To the design office,

We run fibre access networks for towns and business parks, and we need our own 1U rack router for street-side equipment rooms. It needs twelve 10 Gb/s SFP+ ports, two 25 Gb/s SFP28 ports, a gigabit management port and a serial console, both on RJ45. Modules are changed live from the front. They draw up to 1 W each and are rated to 70 °C. A technician must be able to read the state of every fibre port from the front, and reach a reset that nobody presses by accident.

It goes between 19-inch rack posts 450 mm apart and may take no more than one unit of height (44.45 mm). Our wall cabinets are shallow, so keep it within 260 mm deep, without cords. It hangs from the front only, on ears we already stock: four M4 screws a side on a 25 mm square, centred in the height, the first pair 9 mm behind the front face. Please stay under 3.5 kg.

The rooms reach 35 °C, and air must pass from front to rear. There are two mains feeds, 100 to 240 V. The router must carry full traffic on either one, and also if any one moving part of its cooling stops. A 30 N tug must not unplug a cord, and releasing a cord must need no tool. Our cords end in IEC C13 plugs that stand 26 to 28 mm out of the inlet, with a round boot of 10.5 mm. A faulty router is swapped whole.

It must pass IEC 62368-1 for safety and CISPR 32 Class A for emissions.

We expect 20,000 a year. This is a middle-priced product: cost counts, but so does a site visit. Our manufacturing partner has the usual electronics and metalwork trades in reach: turning, moulding, board assembly, laser cutting, casting, welding, extrusion, wire forming, milling, stamping, plating, painting and rubber work.

**Design reasoning**

**What has to fit, and what has to leave as heat**

I start with the power budget, because it sizes the supplies and the cooling. The processor takes 11 W, the port chip 7 W, fourteen modules 14 W and the fans nearly 4 W. That is 36 W. I allow 13 W for memory, the copper port and converter losses, the supplies' own included, so the router draws 49 W. At 12 V this is at most 4.1 A. Either feed must carry all of it, so I want two complete supplies of 5 A, each loaded to at most 82% when alone. Their outputs join on the main board through diodes, so that a dead supply cannot drag the live one down.

Open-frame supplies of 60 W come on 2 x 4 inch boards. Behind the main board they don't fit lengthwise: the board ends 152 mm back, and 102 mm of supply, the rear wall and 31 mm of rear fins make 286 mm against the 260 allowed. Turned crosswise, with fans 28 mm deep behind them, they still make 263 mm. So they stand side by side at the right. Two of them take 102 mm of width and the board 309 mm, which leaves room for gaps inside a 443 mm case.

That sets the front. Fourteen bays in one row at a 20 mm pitch need 275 mm, and the RJ45 block, reset and lamps need another 32 mm, more than the 304 mm that the board has between the ear screws and the supplies. I put the twelve 10 Gb/s ports in a row and stack the two 25 Gb/s ports at the left end, with the port chip near them to keep the fast tracks short. Stacking all of them would free width, but a stacked cage reaches 33 mm up the panel and leaves slots only 2.5 mm high above it. Over the single row the slots can be 8.8 mm high, and the air has to come in there.

**Getting 18 W out without heating the modules**

The largest standard fans for the 41.5 mm inside the case are 40 mm. I use two in the rear wall, 28 mm deep. With one stopped I estimate 2.1 to 2.5 l/s through the case. Air carries about 1.2 J per litre and kelvin, so 2.1 l/s takes 2.5 W per kelvin. If all 49 W went into that air it would warm by 19 K. Finned sinks on the chips inside would do just that.

Instead, each large chip gets a die-cast aluminium spreader and a 6 mm heat pipe to a finned sink outside the rear wall. Even if only the processor's heat leaves this way, 38 W remain and the rise is 15 K. The modules then sit in air of 50 °C at worst. Their 70 °C applies to the case, which may warm by 20 K above that air; its real rise must be measured.

The sink is an extrusion 160 mm wide and 40 mm high, with 23 vertical fins. At an estimated 1.9 K/W, 18 W lifts it 34 K above the room. The pipes bend at 18 mm radius and lie in one groove in its base. Four springs press each spreader on its chip: 2.7 N/mm squeezed by 3.8 mm gives 10 N each, about 41 N in all. The sink's screw holes are 3.4 mm for M2.5 screws, so the sink takes its height from the chips and doesn't lever on them.

The second fan must also cool the supplies. A perforated steel guard over supplies and inlets keeps hands off the mains parts when the lid is open, and leads that fan's air along both supplies. Under them lies a 0.5 mm film of flame-retardant polycarbonate, since the boards stand only 5 mm above an earthed floor.

**Ports**

At 240,000 a year the single cages earn a progressive die. They are nickel silver, 0.25 mm thick, folded from one blank with the latch, kick-out arms, contact fingers and press-fit pins in it. A module's card is 1.0 mm thick and the connector's slot 1.3 mm, so I set the slot's middle 3.0 mm over the board, level with the card, with 0.15 mm free on each face. The connector has to be bought to that height. The board is notched under each latch so that the tab can bend down.

Port lamps sit on the board behind the cages; like its other small parts, they aren't drawn. Moulded polycarbonate light pipes carry their light over the cage roof to two windows per port. Lamps at the panel would need a second small board there. The reset button ends 2 mm behind the face, behind a 4 mm hole, so it takes a pin.

**A case in two sheets**

Tray and cover are 1 mm galvanised steel, stamped, folded and powder coated. A separate front panel would add a seam just where the fast ports are, so I fold it from the tray's own blank. The tray's sides step in by 1.2 mm near the top, and the cover's skirts lie flush over them. Four sunk tabs carry the cover's front edge and three tongues hook under the tray's front ledge, so the front needs no screws. Six countersunk screws hold the sides and rear.

One millimetre is too thin for a thread. Collars drawn from the sheet make M3 and M4 threads 2.1 mm long. At the ears, 3.5 kg at mid-depth gives 34 N x 0.09 m = 3.1 N·m, or about 22 N on each of the eight screws, plus 4 N of weight. Small pips press on the cover for electrical contact, and the paint is masked there.

**Holding the cords**

A screwed cable clamp needs a tool, and a locking plug means another cord. I choose a wire bail that swings over the plug and snaps its saddle round the boot: the mouth is 9.5 mm, the boot 10.5 mm. A 30 N tug puts 15 N in each leg. With a 9.5 mm lever to the saddle, the 1.5 mm wire bends at about 430 MPa, which is light work for spring-hard stainless. The bail turns in a steel bracket behind the wall. Wall and bracket together make the 2 mm panel that a snap-in inlet needs.

**Putting it together**

Standoffs and earth studs are clinched into the coated tray. The finished board goes in under the front ledge, slides forward into the panel and is screwed down. Pipes, spreaders and sink are bonded in a jig and lowered as one, through a notch in the rear wall that is open at the top. Then come the spring screws, the sink screws from outside, brackets, fans, earth leads and inlets, and after them film, supplies and guard. The cover is laid on 7 mm back, pushed forward and screwed. The bails spring in last.

**Check against the brief**

- Ports: met, live changing apart. Twelve SFP+, two SFP28 and two RJ45, with lamps for every bay and a recessed reset. The jack must be bought with magnetics on its network port only, since they block a serial signal. Changing modules live isn't shown: the board's inrush limiting has to be worked out.
- Width: met by the case, 443 mm between posts 450 mm apart. The 3.5 mm left a side must take an ear and its screw heads, and an M4 pan head alone is 3.1 mm high, so the ears' thickness and screws must be asked of the buyer.
- Height: met with the bails on their plugs, 44.0 mm over the cover's ribs against 44.45 mm, the rest being for paint and folding; missed with a bail swung fully up, when its wire stands about 8 mm above that at the rear and can touch a deeper unit above. It is missed too with a bail hanging free in the rack: the wire reaches 30 mm below a pivot that is 20 mm up, so 10 mm under the floor. Before release each bail and its two eyes must be turned a quarter turn about the inlet, which itself stays as it is, so that the bail swings sideways within the unit's height. The present wire passes 28.8 mm from its pivot and the longest plug's back stands 26.8 mm from it, so a turned bail clears a plug only up to 21 mm wide there. A wider one needs a longer bail, which lets the plug back out further. The upper eye would also reach 37 mm up, while the cover's rear flange comes down to 34 mm, so the bail must be narrower. Its length and width have to be worked out on the cord itself.
- Depth: met, 225 mm fixed and about 230 mm at the bails' widest swing, against 260 mm.
- Mass: estimated at 2.8 kg, to be weighed.
- Ears: met, on the given pattern: M4 threads 9 and 34 mm behind the face, 12.5 mm above and below mid-height.
- Either feed alone: met on the budget, at no more than 82% of one supply's rating. Its data sheet must confirm that rating in air of 50 °C.
- Air: met, in through the front slots and out at the rear.
- One fan stopped: to be tested. The low end of my estimate is just the flow that I need, and with the second fan stopped less air passes the supplies, so their temperature must be measured too. Air can also come back in through the stopped fan; if anything overheats, the fans need flaps.
- 35 °C room: to be tested. I expect the processor near 84 °C against a limit of 95 °C. The fins have about 0.05 m², so 1.9 K/W asks for roughly 10 W/m²K, which is a lot for still air. The sink must be recalculated for that before release, and its fins deepened if it falls short; the depth leaves 35 mm. They need free space above and below. This is the first thing to measure, and there is no margin for a much hotter room.
- Cord tug: to be tested, though by calculation the wire stands it. The bail lifts off by hand, without a tool. The plug can back out 2 to 4 mm before the saddle stops it, where its contacts must still carry the current, and the bail suits only this cord.
- Safety and emissions: to be tested. Side contact pips are 24 mm apart, but at the front there are gaps of 69 mm between the pips of neighbouring tabs; if these leak, the three tongues between need pips too.
- Cost: not costed; the parts and tools have to be priced first.

Fans and supplies can't be changed on site, which the whole-unit swap allows. The drawn threads are short: by calculation they strip at about 2.5 kN in M3 and 3.4 kN in M4. So the assembly sheet, and for the ears the mounting sheet in the box, limit the torque to 0.5 N·m for M3 and 1.0 N·m for M4, which pull about 0.8 and 1.3 kN. The sink's M2.5 screws get 0.3 N·m. The model doesn't have the quarter turn of the bails and their eyes yet: its bails still swing up and down.

design.py (build123d, millimetres) builds the pieces and their assembly, and ends with product, the parts list, where each made piece names the folder of its shop programs. Its other words: bodies: what moves as one, the first standing still; joins: how the copies of a body hold; joints: a tree, each at 0 in the pose drawn; holds_by: the pair that keeps a setting, or hand, or load; cables: drawn only; order: each copy with the way it comes from, and how far; show: about six seconds of the product at work; limbs: a latch, tab or flap that bends as part of its piece; yearly: how many are made in a year; spec: the ratings, loads, sizes and flows of such a product; tools: tool points with their payload. Part 1 of 2:

FILE: design.py
"""1U fibre router: twelve SFP+ ports, two SFP28 ports, two supplies and a heat-pipe cooler."""
import math

from build123d import *


POSE = Rot(0, 0, 90)
UP = (Align.CENTER, Align.CENTER, Align.MIN)
DOWN = (Align.CENTER, Align.CENTER, Align.MAX)
FOOT = (Align.CENTER, Align.MIN)

# Case: 1U, passes between 19 inch rack posts
W, REAR, H = 443, 193, 43.5  # REAR: outside of the rear wall
T, R = 1, 0.8  # sheet and inside bend radius
BEND = T + R
LAP = 0.2  # between the cover and the faces that it laps
STEP = T + LAP
D = REAR + STEP
LEDGE, SEAM = 14, 0.3  # the front wall's top flange; gap between flush sheets
SKIRT, SKIRT_STEP = 34, (40, 38)  # lower edge of the cover; where it steps up over the ear holes
JOG = 30  # angle of the joggles that step a sheet in
JOG_RUN, TONGUE_RUN = STEP / math.tan(math.radians(JOG)), T / math.tan(math.radians(JOG))
JOG_END = (R + T / 2) * math.tan(math.radians(JOG / 2))
TAB_PITCH, TAB_W, TAB_L = 58.5, 56, 6.5  # four sunk tabs carry the cover's front edge
TABS = [W / 2 + k * TAB_PITCH for k in (-3, -1, 1, 3)]
TONGUES = [W / 2 + k * TAB_PITCH for k in (-2, 0, 2)]  # between the tabs, the cover reaches under the ledge
TONGUE_Y, TONGUE_GRIP, TONGUE_LEAD = LEDGE + SEAM + JOG_END + TONGUE_RUN, 3, (3, 0.6)  # root, flat under the ledge and lead-in
TONGUE = [(y, H - T / 2 - drop) for y, drop in ((TONGUE_Y + T, 0), (TONGUE_Y, 0), (TONGUE_Y - TONGUE_RUN, T), (LEDGE - TONGUE_GRIP, T),
                                                (LEDGE - TONGUE_GRIP - TONGUE_LEAD[0], T + TONGUE_LEAD[1]))]
PIP, PIP_H, PIP_PITCH = 2, LAP + 0.04, 24  # bare contact pips on the tray's tabs and laps press on the cover
RIB_L, RIB_W, RIB_H, RIB_Y = 411, 13, 0.5, (40.5, 74, 135, 168.5)
EAR_HOLES = [(y, H / 2 + dz) for y in (9, 34) for dz in (-12.5, 12.5)]  # for rack ears
COLLAR, SUNK = {2.5: 1, 3: 1.1, 4: 1.1}, 0.7  # height of tapped collars by thread, and depth of countersinks
SCREW_Y, SCREW_Z = 94.5, 38.2
COVER_HEAD, FAN_HEAD = 5.4, 5.9

# Front panel
STANDOFF, PCB_T = 6, 1.6
PCB = STANDOFF + PCB_T  # top of the board
PORT_PITCH, PORT_PLAY = 20, 0.35
PORTS = [40.5 + PORT_PITCH * k for k in range(12)]
STACK_X, JACK_X, STACK_H = 20.5, 286, 25.4
JACK_W, JACK_L, JACK_DEEP = 16.6, 27, 11.2
WINDOW, WINDOW_DX, WINDOW_Z = 3.4, 5, 21.2
RESET_X, RESET_Z = 300, PCB + 3.7
RESET_IN = 2  # the button ends so far behind the panel's face, out of a fingertip's reach
LAMP_X, LAMP_Z = 307.5, [PCB + 3.3 + 5.08 * k for k in range(4)]
VENT_X, VENT_PITCH, VENT_COUNT, VENT_W, VENT_SLANT, VENT_TOP = 14.2, 4.73, 60, 2.8, 20, 39
VENT_LEFT, VENT_H, VENT_RIGHT = (2.5,) * 5 + (2.8, 4, 5.7, 7.5), 8.8, (7.5, 5.7, 4, 2.8) + (2.5,) * 5

# SFP cage and connector, SFF-8432 and SFF-8071
BAY_W, BAY_H, BAY_L, CAGE_T = 14, 8.95, 48.8, 0.25
CAGE_W, CAGE_H = BAY_W + 2 * CAGE_T, BAY_H + 2 * CAGE_T
MOUTH = -0.3  # the cages stand just proud of the panel
SOCKET_Y, SOCKET_W, SOCKET_L, SOCKET_H = 38.4, 11.2, 9.2, 5.4
CARD_Z = CAGE_T + 2.75  # the slot's middle is level with the card of an SFP module that rests on the cage's floor
PIN_HOLE, PIN_W, PIN_L, PIN_X = 1.05, 1.25, 2.8, (CAGE_W - CAGE_T) / 2  # needle-eye pins, squeezed by the board's holes
CAGE_PINS = [(-PIN_X, y) for y in (21.6, 41.6)] + [(PIN_X, y) for y in (16.6, 26.6, 36.6, 46.6)]  # fewer than the standard's
SOCKET_PEGS, SOCKET_PEG = [(-4.8, 42.5), (4.8, 42.5)], 1.55
FINGER, SLIT, FINGER_L = 2.2, 0.4, 10
LATCH_W, LATCH_L, LATCH_DROP = 5.6, 12, 1.8  # the latch tab, and the room that the panel leaves under it
CATCH_Y, FLOOR_L = 2.35, 36  # the tab's window begins just ahead of a module's post, which stops at 2.5; the floor ends clear of the connector's pads
KICK_X, KICK_W, KICK_Y, KICK_Z = 3.2, 3, 46.8, (1.5, 5.8, 7.8)  # kick-out arms: a module ends at 47.5; heights of root, knee and tip
PIPE_BAR, LED_Y, ROOF_PEG_Y, STACK_LAMPS = 2.8, 53, 20, (1.7, WINDOW_DX)  # light pipes
PEG, PEG_HOLE, STAKE, STAKE_H = 1.6, 1.8, 2.8, 0.8

# Board and coolers
LATCH_NOTCHES = [(x + dx, y) for x in PORTS for dx, y in ((-3.6, 7), (-3.6, LATCH_L), (3.6, LATCH_L), (3.6, 7))]  # the latch tabs bend down into these
PCB_OUTLINE = [(9, 7), *LATCH_NOTCHES, (274, 7), (274, 1.6), (313, 1.6), (313, 152), (4, 152), (4, 42), (9, 42)]  # clear of the ear screws
PCB_SCREWS = [(x, 59) for x in (10.5, 90.5, 190.5, 270.5)] + [(x, 146) for x in (10.5, 116, 190.5, 306)] + [(306, 26), (306, 75)]
M3_HOLE = 3.4
CHIP_Y, CPU_W, HUB_W = 112, 27, 23
CHIPS = CPU, HUB = (160, CHIP_Y), (92, CHIP_Y)  # the processor; the port chip, which stands near the 25 Gb/s ports
ARMS, ARM_W = (25, 16), 10
DC_PLUGS, FAN_PLUGS = [(305, 64), (305, 86)], [(274, 146), (290, 146)]
CHIP_H, PAD_T, PLATE_T = 2.5, 0.2, 2.5
PLATE = PCB + CHIP_H + PAD_T  # underside of the spreaders
SPRUNG = [(x + i * ARMS[0], y + j * ARMS[1]) for x, y in CHIPS for i in (-1, 1) for j in (-1, 1)]
SHOULDER, SHOULDER_HOLE, FLOAT = 12, 4.5, 1  # the shoulders pass the board and seat on the standoffs; the spreaders float fore and aft on them
SPRING_D, SPRING_WIRE, SPRING_FREE = 6, 0.6, 9
SPRING_L = STANDOFF + SHOULDER - PLATE - PLATE_T
SPREADER_W, SPREADER_L, SPREADER_H, RIDGE_W, DRAFT = 28, 2 * ARMS[1] + ARM_W, 5.5, 14, 3
TUBE, TUBE_BEND, TUBE_END, GROOVE = 6, 18, 64, 6.1
TUBE_Z = PLATE + SPREADER_H

# Rear heat sink
SINK_X, SINK_W, SINK_L, SINK_Z, SINK_BASE, SINK_DEPTH = CPU[0], 160, 40, 1.5, 6, 31
FINS, FIN_PITCH, FIN, FIN_TAPER = 23, 7.15, 2.1, 0.45
SINK_SCREWS = [(side * (FINS - 2) / 2 * FIN_PITCH, z) for side in (-1, 1) for z in (9, 34)]  # from outside, between the fins
SINK_HOLE, SINK_SEAT = 3.4, 6  # wide, so that the sink takes its height from the chips
GASKET_W, GASKET_H = 4, 1.5  # between the sink and the cover's lip

# Rear wall
INLETS, INLET_Z, INLET_CUT = (331.5, 411.5), 20, (27.5, 20)
BAIL_W, BAIL_L, BAIL_WIRE, BAIL_R, BAIL_LEAN = 30, 29.5, 1.5, 2.25, 26  # for the cord supplied: its C13 plug stands 26 to 28 out of the inlet, 18 high
BAIL_FREE = 3  # degrees that each leg is sprung in by the eyes
SADDLE_H, SADDLE_R, BAIL_END = 10.5, 4.5, 4.5
SADDLE_MOUTH, SADDLE_FLARE = 9.5, 25  # it snaps round that plug's boot of 10.5
EYE_X, EYE_Y, EYE_W, EYE_L, EYE_HOLE, EYE_PLAY = 16.2, 4.2, 6, 6.8, 1.8, 0.2  # from the inlet's middle on the wall's outside
BRACKET = (38, 26)
FANS, FAN_Z, FAN, FAN_T, FAN_P, FAN_BORE = (276, 371.5), 22, 40, 28, 32, 37.4
FAN_SCREWS = [(x + i * FAN_P / 2, FAN_Z + j * FAN_P / 2) for x in FANS for i in (-1, 1) for j in (-1, 1)]
GRILLE_PITCH, GRILLE_HOLE, GRILLE_NOTCH = 5.8, 4.8, (30, 40)  # hexagons; width and top of the notch that the cover leaves over them
REAR_SCREWS, REAR_PIPS = (60, 248, *INLETS), (16, 44, 74, 304, 344, 399, 430)

# Supplies, 2 x 4 inch
SUPPLIES, SUPPLY_Y, SUPPLY, SUPPLY_HOLES = (349, 409), 90, (50.8, 101.6), (44.45, 95.25)
SUPPLY_POSTS = [(x + i * SUPPLY_HOLES[0] / 2, SUPPLY_Y + j * SUPPLY_HOLES[1] / 2) for x in SUPPLIES for i in (-1, 1) for j in (-1, 1)]
GUARD_POSTS, SUPPLY_SCREWS = SUPPLY_POSTS[:2] + SUPPLY_POSTS[6:], SUPPLY_POSTS[2:6]
POST, GUARD_T, GUARD_X, GUARD_Y = 30, 0.8, (315, 436.5), (33, 186)
FILM, FILM_T = (120, 114), 0.5
GUARD = PCB + POST
STUDS, COVER_STUD = [(x - 8, 158) for x in INLETS] + [(30, 182)], (30, 152)  # earth: one for each inlet, and two for the cover's lead
STANDOFFS = PCB_SCREWS + SPRUNG + SUPPLY_POSTS
CLINCH, WASHER_T, RING_T, LOCK_T = 5.4, 0.8, 0.75, 0.9


def across(y):
    """The upright plane at y; it faces the front."""
    return Plane.XZ.offset(-y)


def block(x0, x1, y0, y1, z0, z1):
    return Solid.make_box(x1 - x0, y1 - y0, z1 - z0, Plane((x0, y0, z0)))


def bent(plane, path, width, t=T, r=R):
    """A strip of sheet whose middle follows path in plane."""
    with BuildPart() as strip:
        with BuildSketch(plane):
            with BuildLine():
                FilletPolyline(*path, radius=r + t / 2)
            trace(line_width=t)
        extrude(amount=width)
    return strip.part


def tapped_collar(d):
    with BuildPart() as collar:
        Cylinder((d + T) / 2, COLLAR[d], align=UP)
        Hole(d / 2)
    return collar.part


def countersink(head):
    return Solid.make_cone(head / 2, head / 2 - SUNK, SUNK)


def dimple(d, h):
    return Solid.make_cone(d / 2 + h, d / 2, h)


def vents():
    """Slanted slots; they shorten over the two stacked ports."""
    heights = [*VENT_LEFT, *[VENT_H] * (VENT_COUNT - len(VENT_LEFT + VENT_RIGHT)), *VENT_RIGHT]
    with BuildSketch() as slots:
        for k, h in enumerate(heights):
            lean = h * math.tan(math.radians(VENT_SLANT))
            with Locations((VENT_X + k * VENT_PITCH - VENT_W / 2, VENT_TOP)):
                Polygon((0, 0), (-lean, -h), (VENT_W - lean, -h), (VENT_W, 0), align=None)
        fillet(slots.vertices(), 0.5)
    return slots.sketch


def grille():
    """A honeycomb over the whole bore of one fan."""
    rows = range(-3, 4)
    with BuildSketch() as holes:
        with Locations(*[((i + j / 2) * GRILLE_PITCH, j * GRILLE_PITCH * math.sin(math.pi / 3)) for i in rows for j in rows if i + j in rows]):
            RegularPolygon(GRILLE_HOLE / 2, 6, major_radius=False, rotation=30)
        fillet(holes.vertices(), 0.5)
    return holes.sketch


def inlet_cut():  # IEC 60320 C14
    """The inlet's snaps pass through the two notches; the bail bracket and its eyes close them."""
    with BuildSketch() as cut:
        Rectangle(*INLET_CUT)
        Rectangle(2 * (EYE_X + T + EYE_PLAY), EYE_W + 2 * EYE_PLAY)
        fillet(cut.vertices(), 0.5)
    return cut.sketch


def tray_shell():
    """Floor, walls and openings of the tray, without its collars, countersinks and pips."""
    mid, jog = T / 2, SKIRT - JOG_RUN - JOG_END
    side_y, step_y, step_z = LEDGE + T, SKIRT_STEP[0] - SEAM, SKIRT_STEP[1] - SEAM
    lap_y, tab_y = step_y + step_z - jog + 1, LEDGE + SEAM - JOG_END - JOG_RUN
    with BuildPart() as side:
        add(bent(across(side_y), [(2 * BEND, mid), (mid, mid), (mid, jog), (mid + STEP, jog + JOG_RUN), (mid + STEP, H - BEND)], side_y + BEND - REAR))
        add(block(0, BEND + T, 0, lap_y + T, jog - T, H), mode=Mode.SUBTRACT)
        with BuildSketch(Plane.YZ):  # flush under the rack ear
            Polygon((side_y, jog - T), (lap_y, jog - T), (lap_y, jog - 1), (step_y, step_z), (side_y + 1, step_z), (side_y, step_z - 1), align=None)
        extrude(amount=T)
        add(block(0, T, REAR - BEND, REAR, BEND, H / 2))
        add(bent(Plane.XY.offset(BEND), [(2 * BEND, mid), (mid, mid), (mid, side_y - T)], H - 2 * BEND))  # the front wall's wing
        add([block(0, BEND, BEND, side_y - T, 0, T), block(0, BEND, BEND, LEDGE, H - T, H)])
        with BuildSketch(Plane.YZ):
            with Locations(*EAR_HOLES):
                Circle(2)
            with Locations((SCREW_Y, SCREW_Z)):
                Circle(1.5)
        extrude(amount=T + STEP, mode=Mode.SUBTRACT)
    with BuildPart() as tray:
        add(bent(Plane.YZ.offset(BEND), [(LEDGE, H - mid), (mid, H - mid), (mid, mid), (REAR - mid, mid), (REAR - mid, H - BEND)], W - 2 * BEND))
        add([side.part, side.part.mirror(Plane.YZ.offset(W / 2))])
        reliefs = [(side_y - T, side_y, 0, T), (0, BEND, 0, BEND), (0, BEND, H - BEND, H), (REAR - BEND, REAR, 0, BEND)]
        add([block(x - T, x + T, *relief) for x in (BEND, W - BEND) for relief in reliefs], mode=Mode.SUBTRACT)
        for x in TABS:
            add(block(x - TAB_W / 2 - T, x + TAB_W / 2 + T, tab_y - T, LEDGE, H - T, H), mode=Mode.SUBTRACT)
            add(bent(Plane.YZ.offset(x - TAB_W / 2), [(tab_y - T, H - mid), (tab_y, H - mid), (tab_y + JOG_RUN, H - mid - STEP), (LEDGE + TAB_L, H - mid - STEP)], TAB_W))
        with BuildSketch(across(T)):
            add(vents())
            with Locations(*[(x, PCB + CAGE_H / 2) for x in PORTS]):
                Rectangle(CAGE_W + 2 * PORT_PLAY, CAGE_H + 2 * PORT_PLAY)
                with Locations((0, -CAGE_H / 2)):
                    Rectangle(LATCH_W + 2 * SLIT, 2 * LATCH_DROP)
            with Locations(*[(x + dx, WINDOW_Z) for x in PORTS for dx in (-WINDOW_DX, WINDOW_DX)]):
                Rectangle(WINDOW, WINDOW)
            for x, w in ((STACK_X, CAGE_W), (JACK_X, JACK_W)):
                with Locations((x, PCB + STACK_H / 2)):
                    Rectangle(w + 2 * PORT_PLAY, STACK_H + 2 * PORT_PLAY)
            with Locations((RESET_X, RESET_Z)):
                Circle(2)
            with Locations(*[(LAMP_X, z) for z in LAMP_Z]):
                Circle(1.75)
        extrude(amount=T, mode=Mode.SUBTRACT)
        with BuildSketch(across(REAR)):
            with Locations((SINK_X, TUBE_Z - TUBE)):
                Rectangle(2 * TUBE_END + 8, H, align=FOOT)  # the heat pipes drop in here
            with Locations(*[(SINK_X + dx, z) for dx, z in SINK_SCREWS]):
                Circle(1.25)
            with Locations(*[(x, INLET_Z) for x in INLETS]):
                add(inlet_cut())
            with Locations(*[(x, FAN_Z) for x in FANS]):
                add(grille())
            with Locations(*FAN_SCREWS):
                Circle(FAN_HEAD / 2 - SUNK)  # 40 mm fan
            with Locations(*[(x, SCREW_Z) for x in REAR_SCREWS]):
                Circle(1.5)
        extrude(amount=T, mode=Mode.SUBTRACT)
        with BuildSketch():
            with Locations(*STANDOFFS):
                Circle(CLINCH / 2)
            with Locations(*STUDS):
                Circle(2)
        extrude(amount=T, mode=Mode.SUBTRACT)
    return tray.part


# Seats of threads and countersinks: on the sheet's face, with z the way that the screw goes in
def side_seats(inset, y, z):
    return [Plane((inset, y, z), z_dir=(1, 0, 0)).location, Plane((W - inset, y, z), z_dir=(-1, 0, 0)).location]


def rear_seat(x, y, z):
    return Plane((x, y, z), z_dir=(0, -1, 0)).location


def cover_seats(inset):
    return side_seats(inset, SCREW_Y, SCREW_Z) + [rear_seat(x, D - inset, SCREW_Z) for x in REAR_SCREWS]


EAR_SEATS = [seat for y, z in EAR_HOLES for seat in side_seats(T, y, z)]
FAN_SEATS = [rear_seat(x, REAR, z) for x, z in FAN_SCREWS]
SINK_SEATS = [rear_seat(SINK_X + dx, REAR - T, z) for dx, z in SINK_SCREWS]
COLLARS = [(EAR_SEATS, 4), (cover_seats(T + STEP), 3), (SINK_SEATS, 2.5)]

# The pips rise toward the cover
PIPS = [seat * Rot(180, 0, 0) for k in range(-2, 4) for seat in side_seats(STEP, SCREW_Y + (k + 0.5) * PIP_PITCH, SCREW_Z)]
PIPS += [rear_seat(x, REAR, SCREW_Z) * Rot(180, 0, 0) for x in REAR_PIPS]
PIPS += [Pos(x + k * PIP_PITCH, LEDGE + TAB_L / 2, H - STEP) for x in TABS for k in (-1, 0, 1)]


def make_tray():
    with BuildPart() as tray:
        add(tray_shell())
        for seats, d in COLLARS:
            with Locations(*seats):
                add(tapped_collar(d))
        for z, mode in ((0, Mode.ADD), (-T, Mode.SUBTRACT)):
            with Locations(*[seat * Pos(0, 0, z) for seat in PIPS]):
                add(dimple(PIP, PIP_H), mode=mode)
        with Locations(*FAN_SEATS):
            add(countersink(FAN_HEAD), mode=Mode.SUBTRACT)
    return tray.part


def cover_shell():
    """Top, skirts, tongues and lip of the cover, without its ribs and holes."""
    mid, front, (step_y, step_z) = T / 2, LEDGE + SEAM, SKIRT_STEP
    lip = SINK_X - SINK_W / 2, SINK_X + SINK_W / 2
    with BuildPart() as cover:
        add(bent(across(front), [(mid, SKIRT), (mid, H - mid), (W - mid, H - mid), (W - mid, SKIRT)], front + BEND - D))
        with BuildSketch(Plane.YZ):
            Polygon((0, SKIRT), (step_y + step_z - SKIRT, SKIRT), (step_y, step_z), (0, step_z), align=None)
        extrude(amount=W, mode=Mode.SUBTRACT)
        add([block(x, x + T, D - BEND, D, SKIRT, H - BEND) for x in (0, W - T)])
        for x0, x1 in ((BEND, lip[0] - T), (lip[1] + T, W - BEND)):  # rear flanges
            add(bent(Plane.YZ.offset(x0), [(D - 2 * BEND, H - mid), (D - mid, H - mid), (D - mid, SKIRT)], x1 - x0))
        add(block(*lip, D - BEND, REAR + SINK_BASE, H - T, H))  # the lip over the heat sink's base
        add([block(x - T / 2, x + T / 2, D - BEND - R, D, H - T, H) for x in (lip[0] - T / 2, lip[1] + T / 2)], mode=Mode.SUBTRACT)
        add([block(x - GRILLE_NOTCH[0] / 2, x + GRILLE_NOTCH[0] / 2, REAR, D, SKIRT, GRILLE_NOTCH[1]) for x in FANS], mode=Mode.SUBTRACT)
        for x in TONGUES:
            add(block(x - TAB_W / 2 - T, x + TAB_W / 2 + T, front, TONGUE_Y + T, H - T, H), mode=Mode.SUBTRACT)
            add(bent(Plane.YZ.offset(x - TAB_W / 2), TONGUE, TAB_W))
    return cover.part


def make_cover(seats=cover_seats(0)):
    with BuildPart() as cover:
        add(cover_shell())
        for z, mode in ((H, Mode.ADD), (H - T, Mode.SUBTRACT)):
            with BuildSketch(Plane.XY.offset(z)):
                with Locations(*[(W / 2, y) for y in RIB_Y]):
                    SlotOverall(RIB_L + 2 * RIB_H, RIB_W + 2 * RIB_H)
            extrude(amount=RIB_H, taper=45, mode=mode)
        for seat in seats:
            with Locations(seat):
                Cylinder(COVER_HEAD / 2 - SUNK, T, align=UP, mode=Mode.SUBTRACT)
                add(countersink(COVER_HEAD), mode=Mode.SUBTRACT)
    return cover.part


def make_guard():
    """It covers supplies and inlets, and makes the second fan draw its air along both supplies."""
    mid, (left, right), (front, rear) = GUARD_T / 2, GUARD_X, GUARD_Y
    with BuildPart() as guard:
        add(bent(across(rear), [(left + mid, 3), (left + mid, GUARD + mid), (right, GUARD + mid)], rear - front, GUARD_T, GUARD_T))
        add(block(FANS[1] - FAN / 2 - 1, FANS[1] + FAN / 2 + 1, REAR - T - FAN_T - 1, rear, GUARD, H), mode=Mode.SUBTRACT)
        with BuildSketch(Plane.YZ.offset(left)):
            with Locations((SUPPLY_Y, 20)):
                with HexLocations(3.1, 19, 4):
                    Circle(2.4)
        extrude(amount=GUARD_T, mode=Mode.SUBTRACT)
        with Locations(*[(x, y, GUARD + GUARD_T) for x, y in GUARD_POSTS]):
            Hole(M3_HOLE / 2, GUARD_T)
    return guard.part


def make_film():
    with BuildPart() as film:
        with BuildSketch():
            with Locations((sum(SUPPLIES) / 2, SUPPLY_Y)):
                RectangleRounded(*FILM, 3)
            with Locations(*SUPPLY_POSTS):
                Circle(CLINCH / 2 + 0.3, mode=Mode.SUBTRACT)
        extrude(amount=FILM_T)
    return film.part

def make_bail_bracket():
    """A frame inside the rear wall, under the inlet's snaps; its two eyes stand out through the wall. The wall's outside is y = 0."""
    mid, root = T / 2, EYE_X - R
    with BuildPart() as bracket:
        with BuildSketch(across(-T)):
            Rectangle(*BRACKET)
            RectangleRounded(*INLET_CUT, 1, mode=Mode.SUBTRACT)  # IEC 60320 C14
            with GridLocations(root + BRACKET[0] / 2, 0, 2, 1):
                Rectangle(BRACKET[0] / 2 - root, EYE_W + 2 * T, mode=Mode.SUBTRACT)
        extrude(amount=T)
        for s in (-1, 1):
            add(bent(Plane.XY.offset(-EYE_W / 2), [(s * (root - T), -T - mid), (s * (EYE_X + mid), -T - mid), (s * (EYE_X + mid), EYE_L)], EYE_W))
        with Locations((0, EYE_Y, 0)):
            Cylinder(EYE_HOLE / 2, BRACKET[0], rotation=(0, 90, 0), mode=Mode.SUBTRACT)
    return bracket.part

def cage_shell():
    """One folded blank: roof, walls, floor with latch tab and clasps, rear flap with kick-out arms, and pins. The mouth is at y = 0."""
    t, mid, edge, (root, knee, tip) = CAGE_T, CAGE_T / 2, CAGE_W / 2, KICK_Z
    clasps, top, slit = (12.6, 31.6), CAGE_H - mid, (LATCH_W + SLIT) / 2
    pin = [(0.45, 1), (0.45, 0), (PIN_W / 2, -0.5), (PIN_W / 2, -1.2), (0.25, -PIN_L)]
    with BuildPart() as cage:
        add(bent(across(0), [(PIN_X, 0), (PIN_X, top), (-PIN_X, top), (-PIN_X, mid), (edge - t - 0.1, mid)], t - BAY_L, t, t))
        add(block(-edge, edge - t, FLOOR_L, BAY_L, 0, 2 * t), mode=Mode.SUBTRACT)  # open for the connector
        add(bent(Plane.YZ.offset(t - BAY_W / 2), [(BAY_L - 1, top), (BAY_L + mid, top), (BAY_L + mid, t)], BAY_W - 2 * t, t, t))
        for x in (-KICK_X, KICK_X):  # they spring together with the free flap, and push an unlatched module out
            add(block(x - KICK_W / 2 - SLIT, x + KICK_W / 2 + SLIT, BAY_L - 2 * t, BAY_L + t, root, CAGE_H), mode=Mode.SUBTRACT)
            add(bent(Plane.YZ.offset(x - KICK_W / 2), [(BAY_L + mid, root), (BAY_L + mid, knee), (KICK_Y, tip)], KICK_W, t, t))
        for y in clasps:  # they close the floor round the right wall
            add(block(edge - t, edge, y - 2, y + 2, 0, 3 * t), mode=Mode.SUBTRACT)
            add(bent(across(y + 1.5), [(edge - 1, mid), (edge + mid + 0.05, mid), (edge + mid + 0.05, 2.5)], 3, t, t))
        for x, y in CAGE_PINS:
            if x < 0:  # between the floor's two flaps, and behind them
                add(block(-edge, edge - t, y - 1, y + 1, 0, 2 * t), mode=Mode.SUBTRACT)
            with BuildSketch(Plane.YZ.offset(x - mid)):
                with Locations((y, 0)):
                    Polygon(*[(-u, v) for u, v in pin], *pin[::-1], align=None)
                    Rectangle(SLIT, 1.9, align=(Align.CENTER, Align.MAX), mode=Mode.SUBTRACT)
            extrude(amount=t)
        add([block(-slit, slit, 0, 2, 0, t), *[block(x - SLIT / 2, x + SLIT / 2, 0, LATCH_L, 0, t) for x in (-slit, slit)]], mode=Mode.SUBTRACT)
        add(bent(Plane.YZ.offset(-LATCH_W / 2), [(-0.5, -0.6), (0.9, mid), (2.5, mid)], LATCH_W, t, t))  # latch tab with its lead-in
        with BuildSketch():  # the module's post drops in here
            Polygon((-1.5, CATCH_Y), (1.5, CATCH_Y), (1.5, 3.4), (0.4, 5.8), (-0.4, 5.8), (-1.5, 3.4), align=None)
        extrude(amount=t, mode=Mode.SUBTRACT)
        with Locations((0, FINGER_L / 2, CAGE_H / 2)):  # slits between the EMI fingers
            with Locations(*[(0, 0, (k - 1.5) * FINGER) for k in range(4)]):
                Box(CAGE_W, FINGER_L, SLIT, mode=Mode.SUBTRACT)
            with Locations(*[((k - 2.5) * FINGER, 0, CAGE_H / 2) for k in range(6)]):
                Box(SLIT, FINGER_L, 2 * t, mode=Mode.SUBTRACT)
        with Locations(*[(0, ROOF_PEG_Y + 10 * k, CAGE_H) for k in range(3)]):
            Hole(PEG_HOLE / 2, t)
    return cage.part


# Dimples and their heights: those that point out press on the panel, those that point in on the module; they leave room for one 13.8 wide
DIMPLE, DIMPLE_Y, DIMPLE_TOP, DIMPLE_OUT, DIMPLE_IN = 0.4, 0.9, 0.5, 0.4, 0.3
DIMPLES = [(Pos((k - 2) * FINGER, DIMPLE_Y, CAGE_H), DIMPLE_TOP) for k in range(5)]
DIMPLES += [(Location((s * (BAY_W + LATCH_W) / 4, DIMPLE_Y, 0), (180, 0, 0)), DIMPLE_OUT) for s in (-1, 1)]
DIMPLES += [(Plane((s * width / 2, DIMPLE_Y, CAGE_H / 2 + k * FINGER), z_dir=(s * way, 0, 0)).location, h)
            for s in (-1, 1) for k, width, way, h in ((-1, BAY_W, -1, DIMPLE_IN), (0, CAGE_W, 1, DIMPLE_OUT), (1, BAY_W, -1, DIMPLE_IN))]


def make_cage():
    with BuildPart() as cage:
        add(cage_shell())
        for z, mode in ((0, Mode.ADD), (-CAGE_T, Mode.SUBTRACT)):
            add([seat * Pos(0, 0, z) * dimple(DIMPLE, h) for seat, h in DIMPLES], mode=mode)
    return cage.part


BAR_Z = WINDOW_Z - PCB - PIPE_BAR / 2  # the light pipe's parting plane


def make_light_pipe(staked=True):
    """Two bars turn the light of the lamps behind a cage forward into the panel's windows. Its origin is the cage's."""
    half, nose, rear, lead = PIPE_BAR / 2, 0.7, LED_Y + PIPE_BAR / 2, 0.5
    with BuildPart() as pipe:
        with BuildSketch(Plane.XY.offset(BAR_Z)):
            with Locations((-WINDOW_DX, rear), (WINDOW_DX, rear)):
                Rectangle(PIPE_BAR, rear - nose, align=(Align.CENTER, Align.MAX))
            chamfer(vertices().group_by(Axis.Y)[0], lead)  # it leads the bars into the panel's windows
        extrude(amount=PIPE_BAR, taper=1)
        with BuildSketch(Plane.YZ):  # mirrors, and the lead-in on top
            Polygon((nose, BAR_Z + PIPE_BAR - lead), (nose + lead, BAR_Z + PIPE_BAR), (nose, BAR_Z + PIPE_BAR), align=None)
            Polygon((rear, BAR_Z + 0.4), (rear, BAR_Z + PIPE_BAR), (rear + 0.4 - PIPE_BAR, BAR_Z + PIPE_BAR), align=None)
        extrude(amount=PORT_PITCH / 2, both=True, mode=Mode.SUBTRACT)
        with BuildSketch(Plane.XY.offset(BAR_Z)):  # bridges
            with Locations((0, ROOF_PEG_Y), (0, LED_Y - 1)):
                Rectangle(2 * WINDOW_DX, PIPE_BAR)
        extrude(amount=1.5, taper=1)
        with BuildSketch(Plane.XY.offset(BAR_Z)):
            with Locations((-WINDOW_DX, LED_Y), (WINDOW_DX, LED_Y)):
                Rectangle(PIPE_BAR, PIPE_BAR)
        extrude(amount=1.2 - BAR_Z, taper=1)
        for y, seat, peg in ((ROOF_PEG_Y, CAGE_H, CAGE_T), (LED_Y - 1, 0, PCB_T)):  # posts on the cage's roof and in the board
            with Locations((0, y, seat)):
                Cone(half - 0.15, half, BAR_Z - seat, align=UP)
                Cylinder(PEG / 2, peg, align=DOWN)
        tail = STAKE if staked else PEG  # it is heat-staked under the board
        with Locations((0, LED_Y - 1, -PCB_T)):
            Cylinder(tail / 2, STAKE_H * (STAKE / tail) ** 2, align=DOWN)
    return pipe.part


def make_board():
    with BuildPart() as board:
        with BuildSketch():
            Polygon(*PCB_OUTLINE, align=None)
            fillet(vertices(), 1)
            with Locations(*PCB_SCREWS):
                Circle(M3_HOLE / 2, mode=Mode.SUBTRACT)
            with Locations(*SPRUNG):
                Circle(SHOULDER_HOLE / 2, mode=Mode.SUBTRACT)
            with Locations(*[(x + dx, MOUTH + y) for x in (STACK_X, *PORTS) for dx, y in CAGE_PINS]):
                Circle(PIN_HOLE / 2, mode=Mode.SUBTRACT)
            with Locations(*[(x, MOUTH + LED_Y - 1) for x in PORTS]):
                Circle(PEG_HOLE / 2, mode=Mode.SUBTRACT)
            with Locations(*[(x + dx, MOUTH + y) for x in PORTS for dx, y in SOCKET_PEGS]):
                Circle(SOCKET_PEG / 2, mode=Mode.SUBTRACT)
        extrude(amount=PCB_T)
    return board.part


def make_spreader():
    with BuildPart() as spreader:
        with BuildSketch():
            RectangleRounded(SPREADER_W, SPREADER_L, 3)
            for s in (-1, 1):
                SlotCenterPoint((0, 0), (ARMS[0], s * ARMS[1]), ARM_W)
        extrude(amount=PLATE_T, taper=DRAFT)
        with BuildSketch():
            Rectangle(RIDGE_W, SPREADER_L)
        extrude(amount=SPREADER_H, taper=DRAFT)
        fillet(spreader.edges().filter_by(Axis.Y).group_by(Axis.Z)[1].sort_by(SortBy.LENGTH)[-2:], 1)  # the ridge's roots
        with Locations((0, 0, SPREADER_H)):
            Cylinder(GROOVE / 2, SPREADER_L, rotation=(90, 0, 0), mode=Mode.SUBTRACT)
        with BuildSketch(Plane.XY.offset(PLATE_T)):
            with GridLocations(2 * ARMS[0], 2 * ARMS[1], 2, 2):
                SlotCenterToCenter(FLOAT, SHOULDER_HOLE + 0.2, rotation=90)
        extrude(amount=-PLATE_T, taper=1.5 * DRAFT, mode=Mode.SUBTRACT)
    return spreader.part


def sink_section():
    """The extrusion: tapered fins with round tips and roots; the two outer ones are stouter."""
    outer = (SINK_W - (FINS - 1) * FIN_PITCH) / 2
    with BuildSketch() as section:
        Rectangle(SINK_W, SINK_BASE, align=FOOT)
        with GridLocations(FIN_PITCH, 0, FINS, 1):
            Trapezoid(FIN, SINK_DEPTH, 90 - FIN_TAPER, align=FOOT)
        with GridLocations(SINK_W - outer, 0, 2, 1):
            Rectangle(outer, SINK_DEPTH, align=FOOT)
        fillet(vertices(), 0.6)
    return section.sketch


def make_heat_sink():
    seats = [(x, z - SINK_Z) for x, z in SINK_SCREWS]
    with BuildPart() as sink:
        extrude(sink_section(), SINK_L, dir=(0, 0, 1))
        with BuildSketch(Plane.XZ):  # for the heat pipes
            with Locations((0, TUBE_Z - SINK_Z)):
                SlotCenterToCenter(2 * TUBE_END, GROOVE)
            split(bisect_by=Plane.XZ.offset(SINK_Z - TUBE_Z))
        revolve(axis=Axis((0, 0, TUBE_Z - SINK_Z), (1, 0, 0)), mode=Mode.SUBTRACT)
        with Locations(*[Plane((x, SINK_DEPTH, z), z_dir=(0, 1, 0)) for x, z in seats]):
            CounterBoreHole(SINK_HOLE / 2, SINK_SEAT / 2, SINK_DEPTH - SINK_BASE)
    return sink.part


def bail_path():
    """Corners of the bail's wire and their radii; it turns about x, with its legs along z."""
    x, flare = BAIL_W / 2, math.radians(SADDLE_FLARE)
    neck = (SADDLE_MOUTH + BAIL_WIRE) / 2 + BAIL_R * (1 - math.tan(math.pi / 4 + flare / 2))
    half = [(x + BAIL_END, 0, 0), (x, 0, 0), (x, 0, BAIL_L), (neck, 0, BAIL_L), (neck + SADDLE_H * math.tan(flare), -SADDLE_H, BAIL_L)]
    radii = [BAIL_R] * 3 + [SADDLE_R]
    return half + [(-x, y, z) for x, y, z in reversed(half)], radii + radii[::-1]


def make_bail():
    corners, radii = bail_path()
    with BuildPart() as bail:
        with BuildLine():
            FilletPolyline(*corners, radius=radii)
        with BuildSketch(Plane(corners[0], z_dir=(1, 0, 0))):
            Circle(BAIL_WIRE / 2)
        sweep()
    return bail.part


def make_spring():
    with BuildPart() as spring:
        Cylinder(SPRING_D / 2, SPRING_L, align=UP)
        Hole(SPRING_D / 2 - SPRING_WIRE)
    return spring.part


# Bought parts
def make_heat_pipe():
    with BuildPart() as pipe:
        with BuildLine():
            FilletPolyline((0, CHIP_Y - SPREADER_L / 2 - 1 - REAR), (0, 0), (TUBE_END, 0), radius=TUBE_BEND)
        with BuildSketch(Plane.YZ.offset(TUBE_END)):
            Circle(TUBE / 2)
        sweep()
    return pipe.part


def make_chip(width, height):
    with BuildPart() as chip:
        Box(width, width, height / 2, align=UP)
        Box(width - 3, width - 3, height, align=UP)
    return chip.part


def make_pad():
    with BuildPart() as pad:
        Box(HUB_W - 3, HUB_W - 3, PAD_T, align=UP)
    return pad.part


def make_gasket():
    with BuildPart() as gasket:
        Box(SINK_W - 2, GASKET_W, GASKET_H, align=UP)
    return gasket.part


def make_socket(pegs=SOCKET_PEGS):  # SFF-8071, 20 contacts
    with BuildPart() as socket:
        add(block(-SOCKET_W / 2, SOCKET_W / 2, SOCKET_Y, SOCKET_Y + SOCKET_L, 0, SOCKET_H))
        add(block(-4.7, 4.7, SOCKET_Y, SOCKET_Y + 6, CARD_Z - 0.65, CARD_Z + 0.65), mode=Mode.SUBTRACT)
        for peg in pegs:
            with Locations(peg):
                Cylinder(SOCKET_PEG / 2 - 0.1, 1, align=DOWN)
    return socket.part


def make_stacked_socket():
    upper = Pos(0, 0, STACK_H - CAGE_H) * make_socket(pegs=[])
    with BuildPart() as socket:
        add([upper, upper.mirror(Plane.XY.offset(STACK_H / 2))])
        add(block(-SOCKET_W / 2, SOCKET_W / 2, SOCKET_Y, SOCKET_Y + SOCKET_L, CAGE_H, STACK_H - CAGE_H))
        add(block(-BAY_W / 2, BAY_W / 2, SOCKET_Y + SOCKET_L, BAY_L, 0, STACK_H - CAGE_T))
    return socket.part


def panel_fingers(width):
    """Crests of the spring fingers round a stacked shield's mouth, as the panel's opening presses them in."""
    y, sunk = T / 2 - MOUTH, 1 - PORT_PLAY
    with BuildPart() as fingers:
        with Locations((0, y, STACK_H / 2)):
            with Locations(*[(s * (width / 2 - sunk), 0, 4 * k - 10) for s in (-1, 1) for k in range(6)]):
                Cylinder(1, FINGER)
            with Locations(*[(4 * k - 4, 0, s * (STACK_H / 2 - sunk)) for s in (-1, 1) for k in range(3)]):
                Cylinder(1, FINGER, rotation=(0, 90, 0))
        add(block(-width, width, 0, 2 * y, -T, STACK_H + T), mode=Mode.INTERSECT)
    return fingers.part


def make_stacked_cage():
    """Two SFP bays, belly to belly, with their latches and four lamp windows between them."""
    with BuildPart() as cage:
        add([block(-CAGE_W / 2, CAGE_W / 2, 0, BAY_L + CAGE_T, 0, STACK_H), panel_fingers(CAGE_W)])
        add(block(-BAY_W / 2, BAY_W / 2, FLOOR_L, BAY_L, 0, STACK_H - CAGE_T), mode=Mode.SUBTRACT)
        for s in (-1, 1):
            belly = STACK_H / 2 + s * (STACK_H / 2 - CAGE_T - BAY_H)
            with Locations((0, BAY_L / 2, belly + s * BAY_H / 2)):
                Box(BAY_W, BAY_L, BAY_H, mode=Mode.SUBTRACT)
            with Locations((0, 6, belly - s * 0.7)):
                Box(6.4, 12, 1.4, mode=Mode.SUBTRACT)
            z = belly - s * CAGE_T / 2
            add(bent(Plane.YZ.offset(-2.8), [(0, z - s * 0.7), (1.4, z), (13, z)], 5.6, CAGE_T, CAGE_T))
            add(block(-1.5, 1.5, CATCH_Y, 5.8, z - CAGE_T / 2, z + CAGE_T / 2), mode=Mode.SUBTRACT)
        with BuildSketch(across(0)):
            for k in range(4):
                with Locations(((k - 1.5) * 3.2, STACK_H / 2)):
                    RegularPolygon(1.3, 3, rotation=90 + 180 * k)
        extrude(amount=-1, mode=Mode.SUBTRACT)
        with Locations(*CAGE_PINS):
            Box(CAGE_T, PIN_HOLE, PIN_L, align=DOWN)
    return cage.part


def make_stacked_pipes():
    """The stacked cage's four light pipes leave its back and turn down to their lamps."""
    with BuildPart() as pipes:
        add(block(-BAY_W / 2, BAY_W / 2, BAY_L + CAGE_T, LED_Y + PIPE_BAR / 2, (STACK_H - PIPE_BAR) / 2, (STACK_H + PIPE_BAR) / 2))
        with Locations(*[(s * x, LED_Y, 1.2) for x in STACK_LAMPS for s in (-1, 1)]):
            Box(PIPE_BAR, PIPE_BAR, STACK_H / 2 - 1.2, align=UP)
    return pipes.part


def make_jack_shield():
    with BuildPart() as shield:
        add([block(-JACK_W / 2, JACK_W / 2, 0, JACK_L, 0, STACK_H), panel_fingers(JACK_W)])
        add(block(0.3 - JACK_W / 2, JACK_W / 2 - 0.3, 0.3, JACK_L - 0.3, 0, STACK_H - 0.3), mode=Mode.SUBTRACT)
        add(jack_mouths(), mode=Mode.SUBTRACT)
    return shield.part


def jack_mouths():
    """Two RJ45 mouths, IEC 60603-7, with their latches outward, and two lamp windows."""
    with BuildPart() as mouths:
        for s in (-1, 1):
            with Locations(Pos(0, 0, STACK_H / 2) * Rot(0, 90 - 90 * s, 0)):
                add([block(-5.95, 5.95, 0, JACK_DEEP, 2, 8.8), block(-3.15, 3.15, 0, JACK_DEEP, 8.8, 10.4)])
                add([block(-2.03, 2.03, 0, JACK_DEEP, 10.4, 11.8), block(-3.15, 3.15, 2.4, JACK_DEEP, 10.4, 11.8)])
        add([block(x - 1.3, x + 1.3, 0, 0.5, 0.9, 3) for x in (-5.7, 5.7)])
    return mouths.part


def make_jack():
    with BuildPart() as jack:
        add(block(0.3 - JACK_W / 2, JACK_W / 2 - 0.3, 0.3, JACK_L - 0.3, 0, STACK_H - 0.3))
        add(jack_mouths(), mode=Mode.SUBTRACT)
    return jack.part


def make_lamp_housing():
    with BuildPart() as housing:
        add(block(-2.3, 2.3, 2, 12, 0, LAMP_Z[-1] - PCB + 2.5))
    return housing.part


def make_lamp():
    with BuildPart() as lamp:
        Cylinder(1.45, 2.3, align=UP)
        fillet(lamp.edges().sort_by(Axis.Z)[-1], 1)
    return lamp.part


def make_reset_switch():
    with BuildPart() as switch:
        add(block(-3.6, 3.6, 2.2, 8.5, 0, 7.3))
        with Locations((0, 2.2, RESET_Z - PCB)):
            Cylinder(1.8, 2.6, rotation=(90, 0, 0), mode=Mode.SUBTRACT)
    return switch.part


def make_reset_button():
    with BuildPart() as button:
        Cylinder(1.7, 3, align=UP)
        chamfer(button.edges().sort_by(Axis.Z)[-1], 0.15)
    return button.part


def make_fan_frame():
    with BuildPart() as frame:
        with BuildSketch(Plane.XY, Plane.XY.offset(FAN_T - 3.5)):
            RectangleRounded(FAN, FAN, 3.4)
        extrude(amount=3.5)
        Cylinder(FAN / 2 - 0.2, FAN_T, align=UP)
        Hole(FAN_BORE / 2)
        Cylinder(11, 2.5, align=UP)
        with PolarLocations(14.6, 3, 60):
            Box(9.2, 3.8, 2.5, align=UP)
        with GridLocations(FAN_P, FAN_P, 2, 2):
            Hole(1.75)
    return frame.part


def make_fan_rotor():
    with BuildPart() as rotor:
        with PolarLocations(14, 7):
            with Locations((0, 0, FAN_T / 2 + 1)):
                Box(9, 16, 0.8, rotation=(55, 0, 0))
        Cylinder(FAN_BORE / 2 - 0.6, FAN_T, align=UP, mode=Mode.INTERSECT)
        with Locations((0, 0, 2.9)):
            Cylinder(11, FAN_T - 3.4, align=UP)
    return rotor.part


def make_inlet():  # IEC 60320 C14
    half = INLET_CUT[0] / 2
    with BuildPart() as inlet:
        with BuildSketch():
            RectangleRounded(31, 24, 2)
        extrude(amount=3)
        with BuildSketch():
            RectangleRounded(INLET_CUT[0] - 0.4, INLET_CUT[1] - 0.4, 2.3)
        extrude(amount=-16)
        with BuildSketch(Plane.XY.offset(3)):
            Polygon((-12.3, -8.3), (12.3, -8.3), (12.3, 3.3), (7.3, 8.3), (-7.3, 8.3), (-12.3, 3.3), align=None)
        extrude(amount=-16.5, mode=Mode.SUBTRACT)
        for x, y, length in ((-7, -2, 13), (7, -2, 13), (0, 2, 16)):  # earth makes first
            with Locations((x, y, -14)):
                Box(2, 4, length, align=UP)
                Box(0.8, 6.3, 10, align=DOWN)
        with BuildSketch(Plane.XZ):  # snaps, behind wall and bail bracket
            Polygon((half - 0.5, -2 * T - 0.1), (half - 0.5, -2 * T - 7), (half + 1, -2 * T - 0.1), align=None)
            mirror(about=Plane.YZ)
        extrude(amount=EYE_W / 2, both=True)
    return inlet.part


def make_supply_board():
    with BuildPart() as board:
        Box(*SUPPLY, PCB_T, align=UP)
        with GridLocations(*SUPPLY_HOLES, 2, 2):
            Hole(1.6)
    return board.part


def make_supply_parts():
    """Transformer, choke, capacitors and the two headers; mains enters at +y."""
    with BuildPart() as parts:
        add([block(-14, 14, -18, 8, 0, 23), block(4, 18, 22, 35, 0, 17), block(-9, 9, 43, 49, 0, 9), block(-6, 6, -49, -43, 0, 9)])
        for x, y, d, h in ((-11, 24, 18, 24), (-9, -31, 10, 18), (9, -31, 10, 18)):
            with Locations((x, y)):
                Cylinder(d / 2, h, align=UP)
    return parts.part


def cross_recess(width):
    with BuildPart() as recess:
        Box(width, 0.7, width / 2, align=DOWN)
        Box(0.7, width, width / 2, align=DOWN)
        Cone(0.5, width / 2, width / 2, align=DOWN, mode=Mode.INTERSECT)
    return recess.part


def make_pan_screw(d, length, head, height):  # ISO 7045
    with BuildPart() as screw:
        Cylinder(head / 2, height, align=UP)
        fillet(screw.edges().sort_by(Axis.Z)[-1], height / 2)
        Cylinder(d / 2, length, align=DOWN)
        with Locations((0, 0, height)):
            add(cross_recess(d + 0.2), mode=Mode.SUBTRACT)
    return screw.part


def make_flat_screw(d, length, head):
    """An undercut countersunk head for thin sheet; the shank points along z."""
    with BuildPart() as screw:
        add(countersink(head))
        Cylinder(d / 2, length, align=UP)
        add(cross_recess(3), rotation=(180, 0, 0), mode=Mode.SUBTRACT)
    return screw.part


def make_shoulder_screw():
    with BuildPart() as screw:
        Cylinder(2, SHOULDER, align=UP)
        Cylinder(1.1, 1.5, align=DOWN)
        with Locations((0, 0, -1.5)):
            Cylinder(1.5, 4, align=DOWN)
        with Locations((0, 0, SHOULDER)):
            Cylinder(3.5, 3, align=UP)
        with BuildSketch(Plane.XY.offset(SHOULDER + 3)):
            RegularPolygon(1, 6, major_radius=False)
        extrude(amount=-1.5, mode=Mode.SUBTRACT)
    return screw.part


def make_ring(outer, bore, height):
    with BuildPart() as ring:
        Cylinder(outer / 2, height, align=UP)
        if bore:
            Hole(bore / 2)
    return ring.part


def make_nut():  # ISO 4032 M4
    with BuildPart() as nut:
        with BuildSketch():
            RegularPolygon(3.5, 6, major_radius=False)
        extrude(amount=3.2)
        Hole(2)
    return nut.part


def make_weld_stud():  # ISO 13918 PT M4 x 8
    with BuildPart() as stud:
        Cylinder(2.75, 1, align=UP)
        Cylinder(1.77, 2, align=UP)
        with Locations((0, 0, 2)):
            Cylinder(2, 6, align=UP)
        chamfer(stud.edges().group_by(Axis.Z)[-1], 0.42)
    return stud.part

def make_post():
    with BuildPart() as post:
        Cylinder(3.25, POST, align=UP)
        chamfer(post.edges().filter_by(GeomType.CIRCLE), 0.44)
        with BuildSketch():
            RegularPolygon(2.75, 6, major_radius=False, rotation=30)
        extrude(amount=POST, mode=Mode.INTERSECT)
        Cylinder(1.18, 0.75, align=DOWN)
        with Locations((0, 0, -0.75)):
            Cylinder(1.5, 5.25, align=DOWN)
        chamfer(post.edges().group_by(Axis.Z)[0], 0.3)
        with Locations((0, 0, POST)):
            Hole(1.5, 6)
    return post.part


def make_ring_terminal():  # its sleeve is drawn in one with it
    with BuildPart() as terminal:
        with BuildSketch():
            Circle(4)
            Rectangle(7, 2.8, align=(Align.MIN, Align.CENTER))
            Circle(2.15, mode=Mode.SUBTRACT)
        extrude(amount=RING_T)
        with BuildSketch(Plane.YZ.offset(6.5)):
            with Locations((0, 1.65)):
                Circle(2.15)
                Circle(0.9, mode=Mode.SUBTRACT)
        extrude(amount=10.5)
    return terminal.part

if __name__ == "__main__":
    cage, socket, light_pipe, lamp, pipe, pad = make_cage(), make_socket(), make_light_pipe(), make_lamp(), make_heat_pipe(), make_pad()
    standoff, post, spreader, spring, shoulder_screw = make_ring(CLINCH, 3, STANDOFF), make_post(), make_spreader(), make_spring(), make_shoulder_screw()
    pan_screw, sink_screw = make_pan_screw(3, 6, 5.6, 2.4), make_pan_screw(2.5, 10, 5, 2.1)
    cover_screw, fan_screw = make_flat_screw(3, 5, COVER_HEAD), make_flat_screw(4, 6, FAN_HEAD)
    fan_frame, fan_rotor, inlet, bracket, bail = make_fan_frame(), make_fan_rotor(), make_inlet(), make_bail_bracket(), make_bail()
    supply_board, supply_parts = make_supply_board(), make_supply_parts()
    stud, washer, terminal, lock_washer, nut = make_ring(4, 0, 10), make_ring(8, 4.3, WASHER_T), make_ring_terminal(), make_ring(7.6, 4.1, LOCK_T), make_nut()
    under_cover = Location((*COVER_STUD, H - T), (180, 0, 0))
    earths = [Pos(x, y, T) for x, y in STUDS] + [under_cover * Pos(0, 0, 1)]
    ports, stack, jack = [Pos(x, MOUTH, PCB) for x in PORTS], Pos(STACK_X, MOUTH, PCB), Pos(JACK_X, MOUTH, PCB)
    lamps, fans = [Location((LAMP_X, 2, z), (90, 0, 0)) for z in LAMP_Z], [Location((x, REAR - T, FAN_Z), (90, 0, 0)) for x in FANS]
    assembly = Compound(children=[
        Location() * make_tray(),  # Tray-1
        Location() * make_cover(),  # Cover-1
        *[seat * cover_screw for seat in cover_seats(0)],  # Cover screw
        *[Pos(x, y) * standoff for x, y in STANDOFFS],  # Standoff
        Pos(0, 0, STANDOFF) * make_board(),  # Main board-1
        *[Pos(x, y, PCB) * pan_screw for x, y in PCB_SCREWS],  # Board screw
        *[port * cage for port in ports],  # SFP cage
        *[port * socket for port in ports],  # SFP connector
        *[port * light_pipe for port in ports],  # Light pipe
        stack * make_stacked_cage(),  # Stacked cage-1
        stack * make_stacked_socket(),  # Stacked connector-1
        stack * make_stacked_pipes(),  # Stacked light pipes-1
        jack * make_jack_shield(),  # Jack shield-1
        jack * make_jack(),  # RJ45 jack-1
        Pos(LAMP_X, 0, PCB) * make_lamp_housing(),  # Lamp housing-1
        *[place * lamp for place in lamps[:2]],  # Power lamp
        lamps[2] * lamp,  # Fault lamp-1
        lamps[3] * lamp,  # User lamp-1
        Pos(RESET_X, RESET_IN, PCB) * make_reset_switch(),  # Reset switch-1
        Location((RESET_X, RESET_IN + 3, RESET_Z), (90, 0, 0)) * make_reset_button(),  # Reset button-1
        Pos(*CPU, PCB) * make_chip(CPU_W, CHIP_H),  # Processor-1
        Pos(*HUB, PCB) * make_chip(HUB_W, CHIP_H),  # Port chip-1
        *[Pos(x, y, PCB + CHIP_H) * pad for x, y in CHIPS],  # Thermal pad
        *[Pos(x, y, PLATE) * spreader for x, y in CHIPS],  # Heat spreader
        *[Pos(x, REAR, TUBE_Z) * pipe for x, y in CHIPS],  # Heat pipe
        Pos(SINK_X, REAR, SINK_Z) * make_heat_sink(),  # Heat sink-1
        Pos(SINK_X, REAR + SINK_BASE / 2, SINK_Z + SINK_L) * make_gasket(),  # Sink gasket-1
        *[Location((SINK_X + dx, REAR + SINK_BASE, z), (-90, 0, 0)) * sink_screw for dx, z in SINK_SCREWS],  # Sink screw
        *[Pos(x, y, PLATE + PLATE_T) * spring for x, y in SPRUNG],  # Spring
        *[Pos(x, y, STANDOFF) * shoulder_screw for x, y in SPRUNG],  # Shoulder screw
        *[place * fan_frame for place in fans],  # Fan frame
        *[place * fan_rotor for place in fans],  # Fan rotor
        *[seat * fan_screw for seat in FAN_SEATS],  # Fan screw
        *[Location((x, REAR, INLET_Z), (90, 180, 0)) * inlet for x in INLETS],  # Mains inlet
        *[Pos(x, REAR, INLET_Z) * bracket for x in INLETS],  # Bail bracket
        *[Location((x, REAR + EYE_Y, INLET_Z), (-BAIL_LEAN, 0, 0)) * bail for x in INLETS],  # Cord bail
        *[Pos(x, y) * stud for x, y in STUDS],  # Earth stud
        under_cover * make_weld_stud(),  # Cover stud-1
        *[seat * washer for seat in earths],  # Toothed washer
        *[seat * Pos(0, 0, WASHER_T) * terminal for seat in earths],  # Earth terminal
        *[seat * Pos(0, 0, WASHER_T + RING_T) * lock_washer for seat in earths],  # Lock washer
        *[seat * Pos(0, 0, WASHER_T + RING_T + LOCK_T) * nut for seat in earths],  # Earth nut
        Pos(0, 0, T) * make_film(),  # Insulating film-1
        *[Pos(x, SUPPLY_Y, STANDOFF) * supply_board for x in SUPPLIES],  # Supply board
        *[Pos(x, SUPPLY_Y, PCB) * supply_parts for x in SUPPLIES],  # Supply parts
        *[Pos(x, y, PCB) * pan_screw for x, y in SUPPLY_SCREWS],  # Supply screw
        *[Pos(x, y, PCB) * post for x, y in GUARD_POSTS],  # Guard post
        Location() * make_guard(),  # Supply guard-1
        *[Pos(x, y, GUARD + GUARD_T) * pan_screw for x, y in GUARD_POSTS],  # Guard screw
    ])
    assembly.locate(POSE)


def point(x, y, z):
    return [-y, x, z]


def copies(name, count):
    return [f"{name}-{k + 1}" for k in range(count)]


def made(folder, material, finish, **more):
    return {"folder": folder, "material": material, "finish": finish, **more}


def bought(name, material, finish, grams, **more):
    return {"bought": name, "material": material, "finish": finish, "grams": grams, **more}


def thread(male, d, pitch, z0, z1):
    return {"male": male, "d": d, "pitch": pitch, "from": [0, 0, z0], "to": [0, 0, z1]}


def put(names, way=(0, 0, 1), travel=50):
    return {"put": names, "from": point(*way), "travel": travel}


def lead(d, colour, *stations):
    """A wire through (place, direction) pairs."""
    return {"d": d, "finish": f"{colour} plastic", "through": [["case", point(*p), point(*way)] for p, way in stations]}


FRONT, BACK, LEFT, RIGHT, ABOVE, BELOW = (0, -1, 0), (0, 1, 0), (-1, 0, 0), (1, 0, 0), (0, 0, 1), (0, 0, -1)
TABS_Y, HEADER, LUG_L, LUG_Z = REAR - 24, PCB + 9, 17, WASHER_T + 1.65
# Crimped leads; their plugs and insulated receptacles are left out
cables = [lead(2.4, "green", ((STUDS[2][0] + LUG_L, STUDS[2][1], T + LUG_Z), RIGHT), ((80, 170, H / 2), ABOVE),
               ((COVER_STUD[0] + LUG_L, COVER_STUD[1], H - T - 1 - LUG_Z), LEFT))]  # slack, so that the cover can be lifted
for inlet_x, supply_x, (sx, sy), (dx, dy) in zip(INLETS, SUPPLIES, STUDS, DC_PLUGS):
    for s, mains, low in ((-1, "blue", "red"), (1, "brown", "black")):  # IEC 60320 C14: seen from outside, earth up, line is on the left
        cables += [lead(2.2, mains, ((inlet_x + 7 * s, TABS_Y, INLET_Z - 2), FRONT), ((supply_x + 4 * s, SUPPLY_Y + 46, HEADER), BELOW)),
                   lead(2.2, low, ((supply_x + 2 * s, SUPPLY_Y - 46, HEADER), ABOVE), ((GUARD_X[0], 24 - 2 * s, dy / 3), LEFT), ((dx + 2 * s, 45, dy / 3), BACK), ((dx + 2 * s, dy, HEADER), BELOW))]
    cables.append(lead(2.4, "green", ((inlet_x, TABS_Y, INLET_Z + 2), FRONT), ((sx + LUG_L, sy, T + LUG_Z), LEFT)))
for fan_x, turn_x, (fx, fy) in zip(FANS, (FANS[0] - 30, FANS[0] + 27), FAN_PLUGS):  # sleeved, in the corner of floor and wall, well under the inlet's tabs
    run = [((fan_x - FAN / 2, REAR - 4.5, 3.5), LEFT), ((turn_x + 6, REAR - 4.5, 3.5), LEFT), ((turn_x, REAR - 14, 5), FRONT), ((turn_x, REAR - 30, 12), FRONT)]
    cables.append(lead(4, "black", *run, ((fx - 2.54, fy, HEADER), BELOW)))
    for k, colour in enumerate(("black", "red", "yellow", "blue")):
        cables.append(lead(1.2, colour, *run, ((fx + 2.54 * (0.5 - k), fy, HEADER), BELOW)))

STACKED, JACK, LAMPS = "SFP28 2x1 stacked cage with connector, light pipes and EMI fingers, press-fit", "RJ45 2x1 shielded jack with magnetics, EMI fingers and two LEDs", "quad-level 3 mm LED indicator"
SWITCH, FAN_NAME = "right-angle tactile switch 6 x 6, 1.6 N", "axial fan 40 x 40 x 28, 12 V 1.9 W, 15.8 CFM 120 Pa, four wires"
SUPPLY_NAME = "open frame power supply 100-240 V to 12 V, 5 A, 60 W, fused, 2 x 4 inch"
